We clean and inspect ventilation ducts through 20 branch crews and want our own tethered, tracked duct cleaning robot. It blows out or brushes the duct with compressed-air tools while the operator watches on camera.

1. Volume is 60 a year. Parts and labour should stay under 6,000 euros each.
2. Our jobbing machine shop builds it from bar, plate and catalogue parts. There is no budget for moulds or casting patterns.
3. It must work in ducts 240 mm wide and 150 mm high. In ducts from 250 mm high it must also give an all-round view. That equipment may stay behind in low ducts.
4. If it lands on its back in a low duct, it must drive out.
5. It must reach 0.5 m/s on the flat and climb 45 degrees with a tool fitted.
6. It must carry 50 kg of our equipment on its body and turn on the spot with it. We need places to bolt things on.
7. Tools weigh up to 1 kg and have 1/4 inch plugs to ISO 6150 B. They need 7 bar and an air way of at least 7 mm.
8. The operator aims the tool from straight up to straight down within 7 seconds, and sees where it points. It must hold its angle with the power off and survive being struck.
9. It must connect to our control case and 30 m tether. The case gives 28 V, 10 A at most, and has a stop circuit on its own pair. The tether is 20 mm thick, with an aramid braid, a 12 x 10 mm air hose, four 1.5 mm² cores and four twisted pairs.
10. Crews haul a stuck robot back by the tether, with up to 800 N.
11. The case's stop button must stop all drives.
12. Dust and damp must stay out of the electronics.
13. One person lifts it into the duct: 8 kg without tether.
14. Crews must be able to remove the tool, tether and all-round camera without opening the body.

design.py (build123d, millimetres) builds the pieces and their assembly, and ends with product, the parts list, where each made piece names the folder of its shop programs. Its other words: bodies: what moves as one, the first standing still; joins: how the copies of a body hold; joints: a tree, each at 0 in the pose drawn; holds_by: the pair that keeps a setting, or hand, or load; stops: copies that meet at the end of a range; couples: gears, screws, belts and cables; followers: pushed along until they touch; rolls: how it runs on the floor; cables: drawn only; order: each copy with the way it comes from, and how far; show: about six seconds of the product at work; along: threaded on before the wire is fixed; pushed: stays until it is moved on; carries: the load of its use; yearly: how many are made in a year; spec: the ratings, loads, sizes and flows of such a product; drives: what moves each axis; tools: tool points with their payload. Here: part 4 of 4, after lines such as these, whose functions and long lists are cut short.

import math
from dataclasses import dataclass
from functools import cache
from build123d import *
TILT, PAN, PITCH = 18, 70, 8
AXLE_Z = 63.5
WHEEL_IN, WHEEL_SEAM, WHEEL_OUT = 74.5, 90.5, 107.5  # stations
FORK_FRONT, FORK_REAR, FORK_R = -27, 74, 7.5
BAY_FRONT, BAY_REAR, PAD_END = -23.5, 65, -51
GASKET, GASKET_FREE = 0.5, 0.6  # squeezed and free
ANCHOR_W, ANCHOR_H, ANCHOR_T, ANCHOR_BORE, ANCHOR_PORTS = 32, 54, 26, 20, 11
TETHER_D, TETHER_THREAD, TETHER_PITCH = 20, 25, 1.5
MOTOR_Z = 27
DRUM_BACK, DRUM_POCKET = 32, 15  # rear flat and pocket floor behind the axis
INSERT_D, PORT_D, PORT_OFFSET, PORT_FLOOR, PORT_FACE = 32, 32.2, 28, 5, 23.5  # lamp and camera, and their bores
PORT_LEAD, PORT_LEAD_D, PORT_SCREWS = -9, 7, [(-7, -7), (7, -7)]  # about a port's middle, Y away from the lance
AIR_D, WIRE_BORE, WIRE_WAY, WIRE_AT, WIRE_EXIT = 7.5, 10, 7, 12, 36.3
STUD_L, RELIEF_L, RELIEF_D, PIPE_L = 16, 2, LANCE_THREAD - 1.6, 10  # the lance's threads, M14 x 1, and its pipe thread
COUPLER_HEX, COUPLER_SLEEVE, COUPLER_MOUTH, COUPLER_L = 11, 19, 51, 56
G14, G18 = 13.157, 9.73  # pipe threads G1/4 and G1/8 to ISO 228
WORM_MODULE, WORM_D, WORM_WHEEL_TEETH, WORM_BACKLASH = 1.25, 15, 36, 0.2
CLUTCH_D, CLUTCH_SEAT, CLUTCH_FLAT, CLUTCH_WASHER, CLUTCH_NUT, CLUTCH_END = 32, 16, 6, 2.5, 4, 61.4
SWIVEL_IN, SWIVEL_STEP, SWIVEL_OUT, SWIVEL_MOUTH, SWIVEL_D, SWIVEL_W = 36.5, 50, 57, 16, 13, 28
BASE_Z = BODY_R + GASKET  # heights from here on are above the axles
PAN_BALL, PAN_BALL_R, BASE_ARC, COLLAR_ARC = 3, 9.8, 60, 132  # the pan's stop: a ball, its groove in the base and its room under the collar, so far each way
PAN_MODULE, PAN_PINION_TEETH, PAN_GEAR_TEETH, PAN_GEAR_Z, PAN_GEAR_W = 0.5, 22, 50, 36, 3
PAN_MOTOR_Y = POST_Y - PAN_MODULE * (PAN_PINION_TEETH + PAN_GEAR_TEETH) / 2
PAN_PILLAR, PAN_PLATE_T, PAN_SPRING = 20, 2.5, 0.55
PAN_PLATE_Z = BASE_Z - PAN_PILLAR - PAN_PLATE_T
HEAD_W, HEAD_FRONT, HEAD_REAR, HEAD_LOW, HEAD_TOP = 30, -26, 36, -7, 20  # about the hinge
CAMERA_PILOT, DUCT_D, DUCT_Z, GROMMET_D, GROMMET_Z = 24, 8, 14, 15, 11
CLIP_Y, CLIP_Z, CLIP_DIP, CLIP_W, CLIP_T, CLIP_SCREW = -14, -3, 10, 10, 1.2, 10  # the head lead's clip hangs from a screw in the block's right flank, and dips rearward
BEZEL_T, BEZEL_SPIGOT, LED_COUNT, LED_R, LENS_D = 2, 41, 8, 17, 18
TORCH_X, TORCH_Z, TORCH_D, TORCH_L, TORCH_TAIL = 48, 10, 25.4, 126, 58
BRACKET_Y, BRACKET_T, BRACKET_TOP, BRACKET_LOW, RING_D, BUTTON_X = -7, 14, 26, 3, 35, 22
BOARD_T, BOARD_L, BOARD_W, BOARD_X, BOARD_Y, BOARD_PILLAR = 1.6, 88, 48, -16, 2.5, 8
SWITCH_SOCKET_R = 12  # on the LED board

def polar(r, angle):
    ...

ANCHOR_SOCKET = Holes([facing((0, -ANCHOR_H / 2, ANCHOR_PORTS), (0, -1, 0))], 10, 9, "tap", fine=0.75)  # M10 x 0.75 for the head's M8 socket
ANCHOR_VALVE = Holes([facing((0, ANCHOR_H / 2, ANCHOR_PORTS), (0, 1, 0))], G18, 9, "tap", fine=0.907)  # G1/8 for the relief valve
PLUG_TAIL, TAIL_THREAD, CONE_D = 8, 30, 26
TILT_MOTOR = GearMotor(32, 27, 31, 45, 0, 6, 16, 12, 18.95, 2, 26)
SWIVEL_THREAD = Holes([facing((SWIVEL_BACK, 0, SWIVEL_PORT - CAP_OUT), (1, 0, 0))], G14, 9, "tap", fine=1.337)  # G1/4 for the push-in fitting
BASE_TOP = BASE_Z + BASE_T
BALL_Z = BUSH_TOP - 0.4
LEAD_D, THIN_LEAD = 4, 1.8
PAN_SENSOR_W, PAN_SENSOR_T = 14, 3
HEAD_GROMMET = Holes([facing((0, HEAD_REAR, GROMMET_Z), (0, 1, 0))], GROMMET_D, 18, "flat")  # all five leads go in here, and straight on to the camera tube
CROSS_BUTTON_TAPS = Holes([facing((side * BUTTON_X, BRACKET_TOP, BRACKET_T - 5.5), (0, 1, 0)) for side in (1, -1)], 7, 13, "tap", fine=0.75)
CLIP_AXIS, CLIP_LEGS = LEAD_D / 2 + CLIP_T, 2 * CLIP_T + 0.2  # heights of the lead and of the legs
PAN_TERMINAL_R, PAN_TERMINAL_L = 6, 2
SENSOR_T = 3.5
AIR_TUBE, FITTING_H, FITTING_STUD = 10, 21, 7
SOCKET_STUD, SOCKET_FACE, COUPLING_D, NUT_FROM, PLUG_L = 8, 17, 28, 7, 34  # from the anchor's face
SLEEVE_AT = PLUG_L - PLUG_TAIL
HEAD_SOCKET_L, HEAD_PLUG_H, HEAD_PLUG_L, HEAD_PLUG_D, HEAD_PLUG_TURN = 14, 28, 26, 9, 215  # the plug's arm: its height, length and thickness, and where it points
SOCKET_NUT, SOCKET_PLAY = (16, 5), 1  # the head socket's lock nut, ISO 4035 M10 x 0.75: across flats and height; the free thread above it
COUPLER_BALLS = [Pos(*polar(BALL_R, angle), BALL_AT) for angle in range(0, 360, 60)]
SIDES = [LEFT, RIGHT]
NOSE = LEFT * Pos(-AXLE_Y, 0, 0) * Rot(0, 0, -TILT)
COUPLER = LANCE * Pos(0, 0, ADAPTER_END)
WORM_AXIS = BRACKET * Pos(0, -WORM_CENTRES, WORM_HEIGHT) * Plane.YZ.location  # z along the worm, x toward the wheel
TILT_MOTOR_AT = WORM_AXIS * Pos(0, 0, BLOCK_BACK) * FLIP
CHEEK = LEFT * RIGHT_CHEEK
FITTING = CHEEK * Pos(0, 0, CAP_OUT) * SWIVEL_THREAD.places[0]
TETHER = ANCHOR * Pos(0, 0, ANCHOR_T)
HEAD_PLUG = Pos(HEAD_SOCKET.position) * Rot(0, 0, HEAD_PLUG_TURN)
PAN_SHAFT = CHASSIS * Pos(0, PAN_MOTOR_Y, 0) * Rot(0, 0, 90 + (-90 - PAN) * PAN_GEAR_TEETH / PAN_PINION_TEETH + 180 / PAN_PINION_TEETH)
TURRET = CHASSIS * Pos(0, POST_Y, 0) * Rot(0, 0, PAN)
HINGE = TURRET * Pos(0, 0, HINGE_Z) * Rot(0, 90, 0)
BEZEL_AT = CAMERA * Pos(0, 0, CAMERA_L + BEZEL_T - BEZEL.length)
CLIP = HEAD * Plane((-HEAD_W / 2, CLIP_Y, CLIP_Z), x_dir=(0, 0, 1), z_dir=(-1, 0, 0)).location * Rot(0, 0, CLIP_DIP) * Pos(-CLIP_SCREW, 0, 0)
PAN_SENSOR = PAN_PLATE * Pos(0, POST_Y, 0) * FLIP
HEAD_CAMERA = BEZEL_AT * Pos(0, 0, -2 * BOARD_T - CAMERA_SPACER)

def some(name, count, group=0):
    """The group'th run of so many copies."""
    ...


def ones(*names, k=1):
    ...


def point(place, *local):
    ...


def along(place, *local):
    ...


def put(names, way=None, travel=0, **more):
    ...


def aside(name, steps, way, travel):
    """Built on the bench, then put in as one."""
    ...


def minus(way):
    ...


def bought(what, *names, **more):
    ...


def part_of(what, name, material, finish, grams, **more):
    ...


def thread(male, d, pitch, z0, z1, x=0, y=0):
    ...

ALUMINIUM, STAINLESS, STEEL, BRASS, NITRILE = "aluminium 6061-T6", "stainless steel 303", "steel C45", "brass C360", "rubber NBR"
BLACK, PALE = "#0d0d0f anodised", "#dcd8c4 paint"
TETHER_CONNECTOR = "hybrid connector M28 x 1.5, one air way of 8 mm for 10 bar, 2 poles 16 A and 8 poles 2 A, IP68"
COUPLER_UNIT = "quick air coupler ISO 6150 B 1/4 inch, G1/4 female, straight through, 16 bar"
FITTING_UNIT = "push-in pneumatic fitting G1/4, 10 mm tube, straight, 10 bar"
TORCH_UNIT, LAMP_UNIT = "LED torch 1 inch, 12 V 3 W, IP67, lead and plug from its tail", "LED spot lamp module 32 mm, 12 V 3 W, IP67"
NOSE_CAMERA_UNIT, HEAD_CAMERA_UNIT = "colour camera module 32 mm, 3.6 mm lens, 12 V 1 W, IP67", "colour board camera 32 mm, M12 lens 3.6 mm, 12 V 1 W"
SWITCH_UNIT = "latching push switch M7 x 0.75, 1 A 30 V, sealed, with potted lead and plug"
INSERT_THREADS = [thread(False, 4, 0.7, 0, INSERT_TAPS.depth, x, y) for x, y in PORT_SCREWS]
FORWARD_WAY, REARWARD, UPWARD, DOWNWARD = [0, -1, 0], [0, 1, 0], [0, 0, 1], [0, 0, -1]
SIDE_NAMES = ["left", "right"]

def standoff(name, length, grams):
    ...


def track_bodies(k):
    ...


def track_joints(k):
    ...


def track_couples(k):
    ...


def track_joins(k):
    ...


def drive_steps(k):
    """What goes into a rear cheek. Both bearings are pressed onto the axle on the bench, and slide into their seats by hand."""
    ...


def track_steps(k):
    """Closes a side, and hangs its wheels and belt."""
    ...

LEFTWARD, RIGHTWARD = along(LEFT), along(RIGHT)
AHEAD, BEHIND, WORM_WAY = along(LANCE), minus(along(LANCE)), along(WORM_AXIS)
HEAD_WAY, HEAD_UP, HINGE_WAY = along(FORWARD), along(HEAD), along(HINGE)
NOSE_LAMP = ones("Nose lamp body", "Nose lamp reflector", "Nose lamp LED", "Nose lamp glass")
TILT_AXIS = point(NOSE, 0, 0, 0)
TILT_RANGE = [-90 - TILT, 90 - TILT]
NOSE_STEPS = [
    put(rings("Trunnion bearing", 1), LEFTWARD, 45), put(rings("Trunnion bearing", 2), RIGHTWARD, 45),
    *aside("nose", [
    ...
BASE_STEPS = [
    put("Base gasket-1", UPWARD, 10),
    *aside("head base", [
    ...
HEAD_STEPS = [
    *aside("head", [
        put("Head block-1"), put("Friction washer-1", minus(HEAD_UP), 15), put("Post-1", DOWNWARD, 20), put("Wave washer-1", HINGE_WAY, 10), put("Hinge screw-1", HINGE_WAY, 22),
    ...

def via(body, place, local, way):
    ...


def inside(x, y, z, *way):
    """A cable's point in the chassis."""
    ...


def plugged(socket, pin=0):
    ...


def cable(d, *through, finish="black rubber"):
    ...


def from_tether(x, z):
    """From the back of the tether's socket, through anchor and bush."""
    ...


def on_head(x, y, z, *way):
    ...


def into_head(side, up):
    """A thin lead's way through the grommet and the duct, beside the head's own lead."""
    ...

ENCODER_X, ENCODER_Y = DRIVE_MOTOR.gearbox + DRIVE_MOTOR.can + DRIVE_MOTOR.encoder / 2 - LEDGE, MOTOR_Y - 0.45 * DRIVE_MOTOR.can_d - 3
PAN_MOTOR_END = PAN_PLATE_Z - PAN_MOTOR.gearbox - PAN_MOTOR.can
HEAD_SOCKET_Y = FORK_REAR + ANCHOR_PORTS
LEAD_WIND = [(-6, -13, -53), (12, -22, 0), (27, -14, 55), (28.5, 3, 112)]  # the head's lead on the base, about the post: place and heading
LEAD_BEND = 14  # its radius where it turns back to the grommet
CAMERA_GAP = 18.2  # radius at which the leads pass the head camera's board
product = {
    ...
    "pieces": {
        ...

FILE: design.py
        **bought("DIN6799 6", "Pan clutch clip", flexible=True), **bought("BALL 3", "Stop ball"),
        **part_of("thin self-locking nut M16 x 1, 22 across flats", "Clutch nut", "steel", "zinc steel", 6.8, threads=[thread(False, CLUTCH_SEAT, 1, 0, CLUTCH_NUT)]),
        **part_of("parallel key DIN6885 A 5 x 5 x 14, steel C45", "Gear key", STEEL, "steel", 2.5), **part_of("parallel key DIN6885 A 6 x 6 x 14, steel C45", "Trunnion key", STEEL, "steel", 3.6),
        **part_of("large or penny washer ISO7093 M6, 18 x 1.6, stainless steel", "Hub washer", "stainless steel 304", "blackened steel", 2.8),
        **standoff("Board standoff", BOARD_PILLAR, 1.4), **standoff("Pan standoff", PAN_PILLAR, 3.5),
        **part_of("soft thermal gap pad, 12 round, 2 thick, 6 W/m K, insulating, self-adhesive on one side", "Heat pad", "silicone", "grey rubber", 0.7),
        **part_of("round spacer M2 x 12, plain, outside 4", "Camera spacer", "aluminium", "aluminium", 0.3),
        **part_of("open cable bush for a 20 mm hole, 12 long", "Tether bush", "PA6", "black plastic", 1.2), **part_of("open cable bush 7.5 x 6.3 x 6", "Wire bush", "PA6", "black plastic", 0.15),
        **part_of("rubber cable bush 22 x 20 x 6", "Sleeve bush", NITRILE, "black rubber", 0.7),
        **part_of("slit gripping grommet for a 15 mm hole, one lead of 4 and four of 1.8", "Lead bush", NITRILE, "black rubber", 1.4),
        **bought("ISO7089 M3", "Trunnion washer"), **bought("NYLON M5", "Friction washer"), **bought("DIN137 M5", "Wave washer"),
        **part_of(FITTING_UNIT, "Air fitting", "brass", "nickel", 28.4, threads=[thread(True, G14, SWIVEL_THREAD.pitch, 0, -FITTING_STUD)]), **part_of(FITTING_UNIT, "Air fitting collar", "acetal (POM)", "blue plastic", 0.6),
        **part_of(f"{TETHER_CONNECTOR}: panel socket M25 x 1.5, with leads", "Tether socket", "aluminium", BLACK, 30,
                  threads=[thread(True, TETHER_THREAD, TETHER_PITCH, 0, -SOCKET_STUD), thread(True, COUPLING_D, TETHER_PITCH, SOCKET_FACE, NUT_FROM)]),
        **part_of(f"{TETHER_CONNECTOR}: cable plug", "Tether plug", "aluminium", BLACK, 26, threads=[thread(True, TAIL_THREAD, TETHER_PITCH, PLUG_L, SLEEVE_AT)]),
        **part_of(f"{TETHER_CONNECTOR}: cable plug", "Tether plug nut", "aluminium", BLACK, 11, threads=[thread(False, COUPLING_D, TETHER_PITCH, 0, SOCKET_FACE - NUT_FROM)]),
        **part_of("M8 panel socket, positionable, 4 poles, 3 A, M10 x 0.75, IP67, with leads", "Head socket", "brass", "black nickel", 10,
                  threads=[thread(True, ANCHOR_SOCKET.d, ANCHOR_SOCKET.pitch, SOCKET_NUT[1] + SOCKET_PLAY, -7), thread(False, 8, 1, HEAD_SOCKET_L, HEAD_SOCKET_L - 7)]),
        **bought("ISO4035 M10x0.75", "Head socket nut", finish="blackened steel"),
        **part_of("M8 plug, angled, 4 poles, 3 A, IP67, moulded onto its lead for robots", "Head plug", "TPU", "black plastic", 6, threads=[thread(True, 8, 1, HEAD_SOCKET_L - 6, HEAD_SOCKET_L)]),
        **part_of("nylon P-clip 4 mm, 10 wide, M4, black", "Lead clip", "PA6", "black plastic", 0.55, flexible=True),
        **bought("ISO7089 M4", "Lead clip washer", finish="blackened steel"), **bought("ISO7380 M4x10", "Lead clip screw", finish="blackened steel"),
        **part_of("pressure relief vent G1/8, opens at 0.1 bar", "Relief valve", "aluminium", BLACK, 6, threads=[thread(True, G18, ANCHOR_VALVE.pitch, 0, -7)]),
        **part_of(COUPLER_UNIT, "Coupler body", "brass", "brass", 92, threads=[thread(False, G14, 1.337, 0, PIPE_L + 2)]), **part_of(COUPLER_UNIT, "Coupler sleeve", "aluminium", "#2a2826 paint", 16),
        **part_of(COUPLER_UNIT, "Coupler collar", "aluminium", BLACK, 3.6), **part_of(COUPLER_UNIT, "Coupler ball", "stainless steel 420", "steel", 0.3),
        **part_of(TORCH_UNIT, "Torch", "aluminium", BLACK, 112), **part_of(TORCH_UNIT, "Torch reflector", "aluminium", "chrome", 2.8),
        **part_of(TORCH_UNIT, "Torch LED", "silicone", "#cfe8ff plastic", 0.3), **part_of(TORCH_UNIT, "Torch glass", "glass", "clear", 2.6),
        **part_of(LAMP_UNIT, "Nose lamp body", "aluminium", "aluminium", 17, threads=INSERT_THREADS), **part_of(LAMP_UNIT, "Nose lamp reflector", "aluminium", "chrome", 2.8),
        **part_of(LAMP_UNIT, "Nose lamp LED", "silicone", "#cfe8ff plastic", 0.3), **part_of(LAMP_UNIT, "Nose lamp glass", "glass", "clear", 2.1),
        **part_of(NOSE_CAMERA_UNIT, "Nose camera", "aluminium", BLACK, 28, threads=INSERT_THREADS), **part_of(NOSE_CAMERA_UNIT, "Nose camera lens", "glass", "#141a26 plastic", 0.2),
        **part_of(HEAD_CAMERA_UNIT, "Head camera", "FR4", "black plastic", 12),
        **part_of("glass window 18 x 1.5", "Camera window", "glass", "clear", 1), **bought("LED 5", "Ring LED", finish="#cfd8ff plastic"),

        **part_of(SWITCH_UNIT, "Light switch", "brass", BLACK, 4, threads=[thread(True, CROSS_BUTTON_TAPS.d, CROSS_BUTTON_TAPS.pitch, 0, -10)]),
        **part_of(SWITCH_UNIT, "Light switch cap", "ABS", "#d02a20 plastic", 0.2),
        **bought("ISO2338 3x10", "Side plate dowel", "Motor plate dowel", "Ring dowel"), **bought("ISO4762 M6x10", "Stop screw"),
        **bought("ISO10642 M3x8", "Housing screw"), **bought("ISO10642 M3x10", "Side plate screw", "Nose cover screw"), **bought("ISO10642 M3x12", "Belly screw", "Heat post screw", "Pan standoff screw"),
        **bought("ISO10642 M4x10", "Bracket screw", "Bearing cap screw"), **bought("ISO10642 M4x12", "Saddle screw"),
        **bought("ISO4762 M2x20", "Camera screw"), **bought("ISO4762 M3x5", "Board screw"),
        **bought("ISO4762 M3x10", "Drive motor screw", "Base screw", "Pan plate screw"), **bought("ISO4762 M3x12", "Rim screw"), **bought("ISO4762 M3x16", "Tilt motor screw", "Trunnion screw"),
        **bought("ISO4762 M4x25", "Port screw"), **bought("ISO4762 M2x5", "Pan sensor screw", "Pan motor screw"),
        **bought("ISO4762 M4x10", "Camera tube screw"), **bought("ISO4762 M4x12", "Motor plate screw"), **bought("ISO4762 M4x16", "Ring screw"),
        **bought("ISO4762 M4x30", "Swivel screw", "Anchor screw"), **bought("ISO4762 M5x10", "Wheel screw", finish="blackened steel"),
        **bought("ISO7380 M3x8", "Sensor screw"), **bought("ISO7380 M5x16", "Hinge screw"),
        **bought("ISO7380 M6x12", "Hub screw", "Eccentric screw", finish="stainless steel"),
        **bought("ISO4026 M2x3", "Pan pinion set screw", "Bezel set screw"), **bought("ISO4026 M3x3", "Worm set screw"), **bought("ISO4026 M4x5", "Torch set screw"),
        **bought("ISO4026 M4x6", "Blanking screw", finish="blackened steel"), **bought("ISO4026 M5x6", "Pinion set screw"), **bought("ISO4026 M3x5", "Post set screw"),
        **bought("ISO4026 M5x10", "Worm adjuster"), **bought("ISO4035 M5", "Worm adjuster nut"),
        **bought("ISO4026 M4x3", "Side blanking screw", finish="stainless steel"), **bought("ISO4026 M6x4", "Top blanking screw", finish="blackened steel"),
    },
    "bodies": {
        "frame": ["Body-1"], **track_bodies(0), **track_bodies(1),
        "nose": NOSE_LAMP + ones("Nose drum", "Nose gasket", "Nose cover", "Lamp hood", "Nose camera", "Nose camera lens", "Lance socket", "Lance tube", "Lance adapter", "Coupler body",
                                 "Coupler collar", "Coupler sleeve", "Trunnion gasket", "Wire trunnion", "Worm wheel", "Clutch washer", "Clutch nut", "Air trunnion",
                                 "Sensor magnet", "Wire bush", "Swivel O-ring")
        + [copy for name, count in (("Nose cover screw", 4), ("Blanking screw", 4), ("Port screw", 4), ("Port gasket", 2), ("Coupler ball", len(COUPLER_BALLS)), ("Trunnion bearing inner", 2),
                                    ("Trunnion key", 2), ("Trunnion washer", 2), ("Trunnion screw", 2), ("Air O-ring", 2), ("Clutch spring", 2)) for copy in some(name, count)],
        "worm": ones("Worm", "Worm set screw", "Worm front bearing inner", "Worm rear bearing inner", "Tilt motor shaft"),
        "turret": ones("Pan spindle", "Post", "Post set screw", "Pan gear", "Pan clutch spring", "Pan clutch washer", "Pan clutch clip", "Friction washer", "Wave washer", "Hinge screw") + ["Sensor magnet-2"],
        "stop ball": ["Stop ball-1"],
        "pan pinion": ones("Pan pinion", "Pan pinion set screw", "Pan motor shaft"),
        "head": ones("Head block", "Lead bush", "Lead clip", "Lead clip washer", "Lead clip screw", "Cross bracket", "Camera tube", "Camera bezel", "Camera window", "LED board", "Head camera") + some("Ring LED", LED_COUNT)
        + [copy for name in ("Saddle screw", "Light switch", "Light switch cap", "Torch", "Torch reflector", "Torch LED", "Torch glass", "Torch set screw", "Camera tube screw",
                             "Camera spacer", "Camera screw", "Bezel set screw") for copy in some(name, 2)],
    },
    # Screws are set with medium thread locker, which also shuts the tapped holes that go through a wall. The air threads take
    # pipe sealant, and the bezel and its LEDs are bedded in silicone. None of these is listed as a join
    "joins": [
        *track_joins(0), *track_joins(1),
        *[[pin, "Body-1", "press"] for pin in some("Side plate dowel", 4) + some("Motor plate dowel", 4) + some("Trunnion bearing outer", 2)],
        *[[f"Worm {end} bearing inner-1", "Worm-1", "press"] for end in ("front", "rear")], ["Worm rear bearing outer-1", "Worm bracket-1", "press"],
        ["Post bush-1", "Head base-1", "press"], ["Pan seal-1", "Head base-1", "press"],
        # Cable bushes are sold a few tenths over their holes, and are drawn as they sit
        ["Tether bush-1", "Body-1", "press"], ["Wire bush-1", "Wire trunnion-1", "press"], ["Lead bush-1", "Head block-1", "press"], ["Sleeve bush-1", "Tether sleeve-1", "press"],
        ["Lamp hood-1", "Nose lamp body-1", "glue"], ["Sensor magnet-1", "Air trunnion-1", "glue"], ["Sensor magnet-2", "Pan spindle-1", "glue"],
        *[[*ones("Heat pad", "Heat post", k=n), "glue"] for n in (1, 2)], ["Camera window-1", "Camera bezel-1", "glue"], *[[led, "LED board-1", "solder"] for led in some("Ring LED", LED_COUNT)],
        *[[*ones(part, "Torch", k=n), "glue"] for part in ("Torch glass", "Torch LED") for n in (1, 2)],
        *[[*ones(part, "Nose lamp body"), "glue"] for part in ("Nose lamp glass", "Nose lamp LED")], [*ones("Nose camera lens", "Nose camera"), "glue"],
    ],
    # Above 87 degrees the lance reaches into the torches' sweep. Both angles are read by absolute sensors behind the clutches, so the controller
    # stops the lance at 85 while the head looks 30 to 60 degrees aside, and keeps the head out of these sectors while the lance is above 85.
    # The head's pitch is set by hand.
    "joints": [
        *track_joints(0), *track_joints(1),
        {"name": "nose tilt", "type": "hinge", "on": "frame", "moves": "nose", "at": TILT_AXIS, "axis": RIGHTWARD, "range": TILT_RANGE},
        {"name": "tilt worm", "type": "hinge", "on": "frame", "moves": "worm", "at": point(WORM_AXIS, 0, 0, 0), "axis": WORM_WAY},
        {"name": "head pan", "type": "hinge", "on": "frame", "moves": "turret", "at": point(TURRET, 0, 0, BASE_Z), "axis": UPWARD, "range": [-180 - PAN, 180 - PAN]},
        {"name": "stop ball", "type": "hinge", "on": "frame", "moves": "stop ball", "at": point(TURRET, 0, 0, BALL_Z), "axis": UPWARD, "range": [-BASE_ARC, BASE_ARC]},
        {"name": "pan motor", "type": "hinge", "on": "frame", "moves": "pan pinion", "at": point(PAN_SHAFT, 0, 0, PAN_PLATE_Z), "axis": UPWARD},
        {"name": "head pitch", "type": "hinge", "on": "turret", "moves": "head", "at": point(HINGE, 0, 0, 0), "axis": minus(HINGE_WAY), "range": [-PITCH, PITCH],
         "holds_by": ones("Friction washer", "Head block")},
    ],
    "stops": [{"joint": "head pitch", "at": end, "between": ones("Head block", "Post")} for end in (-PITCH, PITCH)],
    "followers": [{"joint": "stop ball", "between": ones("Stop ball", "Pan spindle"), "pushed": True}],
    "couples": [
        *track_couples(0), *track_couples(1),
        {"follows": "tilt worm", "drive": "nose tilt", "ratio": WORM_WHEEL_TEETH, "between": ones("Worm", "Worm wheel")},
        {"follows": "pan motor", "drive": "head pan", "ratio": -PAN_GEAR_TEETH / PAN_PINION_TEETH, "between": ones("Pan pinion", "Pan gear")},
    ],
    #   Turning on the spot under the full load asks 11 N m times the floor's friction: 3.6 A at 0.7, and the bridge's limit of 5 A at 0.97.
    "drives": [
        *[{"joint": f"{side} track", "by": ones("Drive gearbox", "Drive motor shaft", k=k + 1), "rated": 3.5, "peak": 10.7, "speed": 600} for k, side in enumerate(SIDE_NAMES)],
        {"joint": "nose tilt", "by": ones("Tilt gearbox", "Tilt motor shaft"), "rated": 6, "peak": 12, "speed": 33},
        {"joint": "head pan", "by": ones("Pan motor", "Pan motor shaft"), "rated": 0.2, "peak": 0.35, "speed": 78},
    ],
    # Each drive wheel rolls on its belt, and only the belt on the floor
    "rolls": {"along": FORWARD_WAY, "wheels": [[f"{side} track", f"Wheel-{k + 1}"] for k, side in enumerate(SIDE_NAMES)]},
    "tools": [{"on": "Coupler body-1", "at": point(COUPLER, 0, 0, COUPLER_L), "payload_kg": 1}],
    # Tether: 30 m, with an aramid braid, a 12 x 10 air hose, 4 x 1.5 mm2 (two cores a pole) and four twisted pairs. It ends in its plug.
    # Supply: 28 V, 5 A running, 10 A peak, fused in the control case and again on the controller board. The tether's 0.36 ohm leaves 24.4 V at the peak.
    #   12 V 1.5 A (converter on the board, for 60 V) for cameras and lamps, which take 1 A; 5 V 0.5 A (likewise, for 72 V) for processor, encoders and sensors, 0.2 A.
    #   A 5 kW surge diode holds braking and live plugging under the track bridges' 37 V; capacitors (50 V) and converters bear even its full clamp of 45.4 V.
    # Stop: the case feeds three relay coils by a pair of its own, through its key and stop button. Without that current the relays part the
    #   track and tilt motors from their bridges and short them, which brakes the tracks to a creep; the worm locks itself. As a second
    #   channel they let go of the MOSFET that feeds the motor rail, and the processor reports to the case that the rail has dropped.
    # Left and right motor, 1.75 A running, 5 A peak: a DRV8874 each, on a heat post; motor and encoder share a six-way lead with an 8 A plug.
    #   The processor reads both currents and the bridges' fault line, and falls back to the running current after 30 s above it.
    # Tilt motor, 0.9 A running, 2 A peak: DRV8870, held to 24 V by its duty, two-way lead. Its angle sensor: analogue input, three-way lead.
    # Pan motor, 12 V, 0.33 A peak: DRV8870 on the motor rail, at 40% duty at most, two-way lead. Its angle sensor: as the tilt's.
    # Nose lamp and camera: a dimming MOSFET, 12 V and video, by two leads through the wire trunnion.
    # Torches, ring light and head camera: a dimming MOSFET, 12 V and video, by the M8 socket and the head's lead to the LED board, which
    #   feeds them all; every lead runs pole to pole, as HEAD_PINS lists them. Each torch's red switch lies in series with it there.
    # The signal lead has the four pairs: RS-485, the stop, and each camera's video from a differential driver. It has no ground core,
    #   so the drop along the power return is only a common voltage, which the case's receivers reject.
    # Air: 7 bar from the valve in the control case, by tether, connector, a 10 x 8 tube, swivel block, air trunnion and drum to the lance.
    "cables": [
        cable(TETHER_D, via("frame", TETHER, (0, 0, SOCKET_FACE), (0, 0, 1)), via("frame", TETHER, (0, 0, 75), (0, 0, 1)), inside(-55, 430, -28, -0.3, 1, -0.15),
              inside(-120, 645, TETHER_D / 2 - AXLE_Z, -0.3, 1, 0)),
        cable(AIR_TUBE, *from_tether(-3.4, 0), via("frame", FITTING, (0, 0, FITTING_H + 4), (0, 0, -1)), via("frame", FITTING, (0, 0, 3), (0, 0, -1)), finish="blue plastic"),
        *[cable(3, *from_tether(x, z), inside(x - 2, 42, z - 1, -0.4, -1, -0.2), inside(-19, y, -11, -1, -0.3, -0.2), plugged("power", pin), finish=finish)
          for x, y, z, pin, finish in ((3, 30, -5.2, -2, "red plastic"), (6.2, 26, -2, 2, "black plastic"))],
        cable(4, *from_tether(4.6, 2.2), inside(2, 32, 2, -0.3, -1, -0.1), inside(-18, 10, -7, -1, -0.6, -0.2), inside(-42, 1, -11, -1, -0.3, -0.2), plugged("signals"), finish="grey plastic"),
        cable(2.5, inside(0, HEAD_SOCKET_Y + 1.5, ANCHOR_H / 2 - 7, 0, 0, -1), inside(1.5, FORK_REAR + 2, 6, 0, -1, 0), inside(1.5, BAY_REAR - 3, 6, 0, -1, 0),
              inside(-2, 30, 7, -0.2, -1, -0.1), inside(-7, 9, -8, -0.2, -1, -0.6), plugged("head")),
        cable(3.5, inside(-ENCODER_X, ENCODER_Y, MOTOR_Z, 0, -1, 0), inside(-41, 12, 19, 1, 0, -0.5), inside(-16, 17, 1, 0.1, 0.1, -1), plugged("left motor")),
        cable(3.5, inside(ENCODER_X, ENCODER_Y, -MOTOR_Z, 0, -1, 0), inside(40, 15, -25, -1, 0, 0.3), inside(21, 18, -14, -1, 0.2, 0), plugged("right motor")),
        cable(2.5, via("frame", TILT_MOTOR_AT, (0, 0.33 * TILT_MOTOR.can_d, -TILT_MOTOR.gearbox - TILT_MOTOR.can - 4), (0, 0, -1)), inside(28, 33, 0, -1, 0, 0),
              inside(19, 14, -4, -0.2, -1, -0.2), plugged("tilt motor")),
        cable(2.5, via("frame", CHEEK, (16, 0, SWIVEL_OUT + SENSOR_T / 2), (1, 0, 0)), inside(-59, -48, -6, 0, 1, -0.6), inside(-46, -25, -15, 0.7, 0.7, 0), plugged("tilt sensor")),
        cable(2, inside(-PAN_TERMINAL_R, PAN_MOTOR_Y, PAN_MOTOR_END - PAN_TERMINAL_L, 0, 0, -1), inside(-14, -11, -16, -0.8, -0.8, -0.8), plugged("pan motor")),
        cable(2, via("frame", PAN_SENSOR, (0, 4, PAN_SENSOR_T), (0, 0, 1)), inside(-12, 6, 11, -1, -0.6, -0.6), inside(-27, -13, -10, -0.2, -0.4, -1), plugged("pan sensor")),
        # The nose's leads lie in a slack bight over the tilt motor, which pays out as the nose goes down.
        *[cable(1.6, *[via("nose", NOSE, (x, side * (PORT_OFFSET + PORT_LEAD), 0), (1, 0, 0)) for x in (-PORT_FLOOR - GASKET, DRUM_POCKET + 3)],
                via("nose", NOSE, (27, side * 10, 7), (0, -side, 0.7)), via("nose", NOSE, (DRUM_POCKET + 2, apart, WIRE_AT), (-1, 0, 0)), via("nose", NOSE, (4, apart, WIRE_AT), (-1, 0, 0)),
                via("nose", NOSE, (-2, apart, WIRE_AT + 6), (0, 0, 1)), via("nose", NOSE, (apart, -2, WIRE_EXIT - 6), (0, 0, 1)), via("nose", NOSE, (apart, 4, WIRE_EXIT), (0, 1, 0)),
                via("nose", NOSE, (apart, 14, WIRE_EXIT), (0, 1, 0)), inside(WIRE_EXIT + 1 + side, -62, 33, 0, 1, 0), inside(36 + side, -20, 31, 0, 1, -0.1),
                inside(29 + side, -5, 22, -0.7, 0, -0.7), inside(17 + side, -15, 3, -0.5, -0.4, -1), plugged(socket)) for side, apart, socket in ((1, 0.9, "nose lamp"), (-1, -0.9, "nose camera"))],
        # The head's lead has 220 free between its plug and its clip. It leaves the clip nearly level and along a tangent, and lies round the post like a clock spring,
        # from half a turn to one and a half, so the pan only bends it: no tighter than 14, with 70 degrees a metre of twist each way and a drag of 0.03 N m.
        # It stays under the head's sweep and 6 inside the track. From the clip it turns back under the right torch to the grommet.
        cable(LEAD_D, via("frame", HEAD_PLUG, (HEAD_PLUG_L - 4, 0, HEAD_PLUG_H), (1, 0, 0)), via("frame", HEAD_PLUG, (HEAD_PLUG_L, 0, HEAD_PLUG_H), (1, 0, 0)),
              inside(-33, 42, 58, 0.05, -1, 0.12), *[via("turret", TURRET, (x, y, BASE_TOP + LEAD_D / 2 + 0.5), (*polar(1, heading), 0)) for x, y, heading in LEAD_WIND],
              on_head(14, 17.5, -20.5, -1, 0.2, 0.17), on_head(-4, 14, -18, -1, -0.6, 0.15),
              *[via("head", CLIP, (0, y, CLIP_AXIS), (0, -1, 0)) for y in (CLIP_W / 2, -CLIP_W / 2)],
              *[via("head", CLIP, (0, -CLIP_W / 2 - y, CLIP_AXIS + LEAD_BEND - x), (0, -x, y)) for x, y in (polar(LEAD_BEND, angle) for angle in (45, 90, 135, 180))],
              on_head(-41, 20, -10, 0.25, 1, 0.2),
              *[on_head(x - LEAD_BEND, HEAD_REAR + 10 + y, GROMMET_Z - (LEAD_BEND - x) / 3, y, -x, y / 3) for x, y in (polar(LEAD_BEND, angle) for angle in (135, 90, 45))],
              on_head(0, HEAD_REAR + 10, GROMMET_Z, 0, -1, 0), on_head(0, HEAD_REAR - 7, GROMMET_Z, 0, -1, 0), on_head(0, HEAD_REAR - HEAD_GROMMET.depth, DUCT_Z, 0, -1, 0),
              on_head(0, HEAD_FRONT - 4, DUCT_Z, 0, -1, 0), via("head", HEAD_CAMERA, (0, CAMERA_GAP, 0), (0, 0, 1)), via("head", BEZEL_AT, (0, LED_R, -BOARD_T), (0, 0, 1))),
        cable(2.5, via("head", BEZEL_AT, (0, -LED_R, -BOARD_T), (0, 0, -1)), via("head", HEAD_CAMERA, (0, -18, -1), (0, 0, -1)), via("head", HEAD_CAMERA, (0, -10, -9), (0, 1, 0)),
              via("head", HEAD_CAMERA, (0, -2, 0), (0, 0, 1))),
        *[cable(THIN_LEAD, on_head(side * TORCH_X, TORCH_TAIL, TORCH_Z, 0, 1, 0), on_head(side * 38, TORCH_TAIL + 8, TORCH_Z + 1, -side, 0, 0), on_head(side * 15, 55, TORCH_Z + 3, -side, -1, 0),
                *into_head(side, 1), via("head", HEAD_CAMERA, (side * CAMERA_GAP, 0, -1), (0, 0, 1)), via("head", BEZEL_AT, (side * LED_R, 0, -BOARD_T), (0, 0, 1))) for side in (1, -1)],
        *[cable(THIN_LEAD, on_head(side * BUTTON_X, BRACKET_Y + 5.5, BRACKET_TOP - 10, 0, 0, -1), on_head(side * BUTTON_X, BRACKET_Y + 5.5, BRACKET_LOW, 0, 0, -1),
                on_head(side * 25, 8, -5, 0, 1, 0), on_head(side * 22, HEAD_REAR + 4, 3, -0.3 * side, 1, 0.2), on_head(side * 11, HEAD_REAR + 12, 6, -side, 0, 0.2), *into_head(side, -1),
                via("head", HEAD_CAMERA, (*polar(CAMERA_GAP, 45 - side * 90), -1), (0, 0, 1)), via("head", BEZEL_AT, (*polar(SWITCH_SOCKET_R, 45 - side * 90), -BOARD_T), (0, 0, 1))) for side in (1, -1)],
    ],
    "order": [
        put("Body-1"),
        *[put(some("Side plate dowel", 2, k) + some("Motor plate dowel", 2, k), along(side), 35) for k, side in enumerate(SIDES)],
        {"put": ["Tether bush-1"], "path": [[0, -20, 0], [80, 0, 0]]},
        *NOSE_STEPS, *drive_steps(0), *drive_steps(1),
        put(some("Heat post", 2), UPWARD, 10), put(some("Heat post screw", 2), DOWNWARD, 15), put(some("Heat pad", 2), UPWARD, 5),
        {"group": "controller", "steps": [put("Controller board-1"), put(some("Board standoff", 4), DOWNWARD, 8), put(some("Board screw", 4), UPWARD, 10)]},
        {"put": ["@controller"], "path": [[0, 0, 3], [-100, 0, 0]]}, put(some("Belly screw", 4), DOWNWARD, 15),
        *aside("anchor", [
            put("Tether anchor-1"), put("Tether socket-1", REARWARD, 12), *aside("head socket", [put("Head socket-1"), put("Head socket nut-1", DOWNWARD, 15)], UPWARD, 12),
            put("Relief valve-1", DOWNWARD, 12), put("Anchor O-ring-1", FORWARD_WAY, 5)], REARWARD, 65),
        put(some("Anchor screw", 4), REARWARD, 35), put(some("Top blanking screw", 6), UPWARD, 10),
        *BASE_STEPS, *track_steps(0), *track_steps(1), *HEAD_STEPS,
        *[put(name, AHEAD, 20) for name in ones("Lance socket", "Lance tube", "Lance adapter")],
        put(ones("Coupler body", "Coupler collar", "Coupler sleeve") + some("Coupler ball", len(COUPLER_BALLS)), AHEAD, 20),
        *aside("tether end", [put(ones("Tether plug", "Tether plug nut")), put("Tether cone-1", REARWARD, 10), put("Tether sleeve-1", REARWARD, 30), put("Sleeve bush-1", REARWARD, 10)], REARWARD, 30),
    ],
    "show": [
        {"light": True, "seconds": 0.5},
        {"move": {"roll": 200, "head pan": -PAN}, "seconds": 1.5},
        {"move": {"nose tilt": TILT_RANGE[1], "head pitch": PITCH}, "seconds": 1.5},
        {"move": {"nose tilt": -TILT - 10, "head pan": -2 * PAN - 50, "head pitch": -PITCH}, "seconds": 2},
        {"move": {"roll": 0, "nose tilt": 0, "head pan": 0, "head pitch": 0}, "seconds": 1.5},
    ],
    "carries": [{"on": ["Body-1"], "newtons": 490}],
    "spec": {
        "size": [2 * WHEEL_OUT, None, None], "grams": 8000, "volts": 28, "watts": 280,
        "loads": [{"in": "Lance tube-1", "bar": 7}, {"on": "Tether sleeve-1", "newtons": 800, "way": REARWARD}],  # hauling a stuck robot back, with a jerk
        "flows": [{"of": "air", "bar": 7, "in": point(FITTING, 0, 0, 8), "out": point(COUPLER, 0, 0, COUPLER_L - 2), "bore": 7}],
    },
}
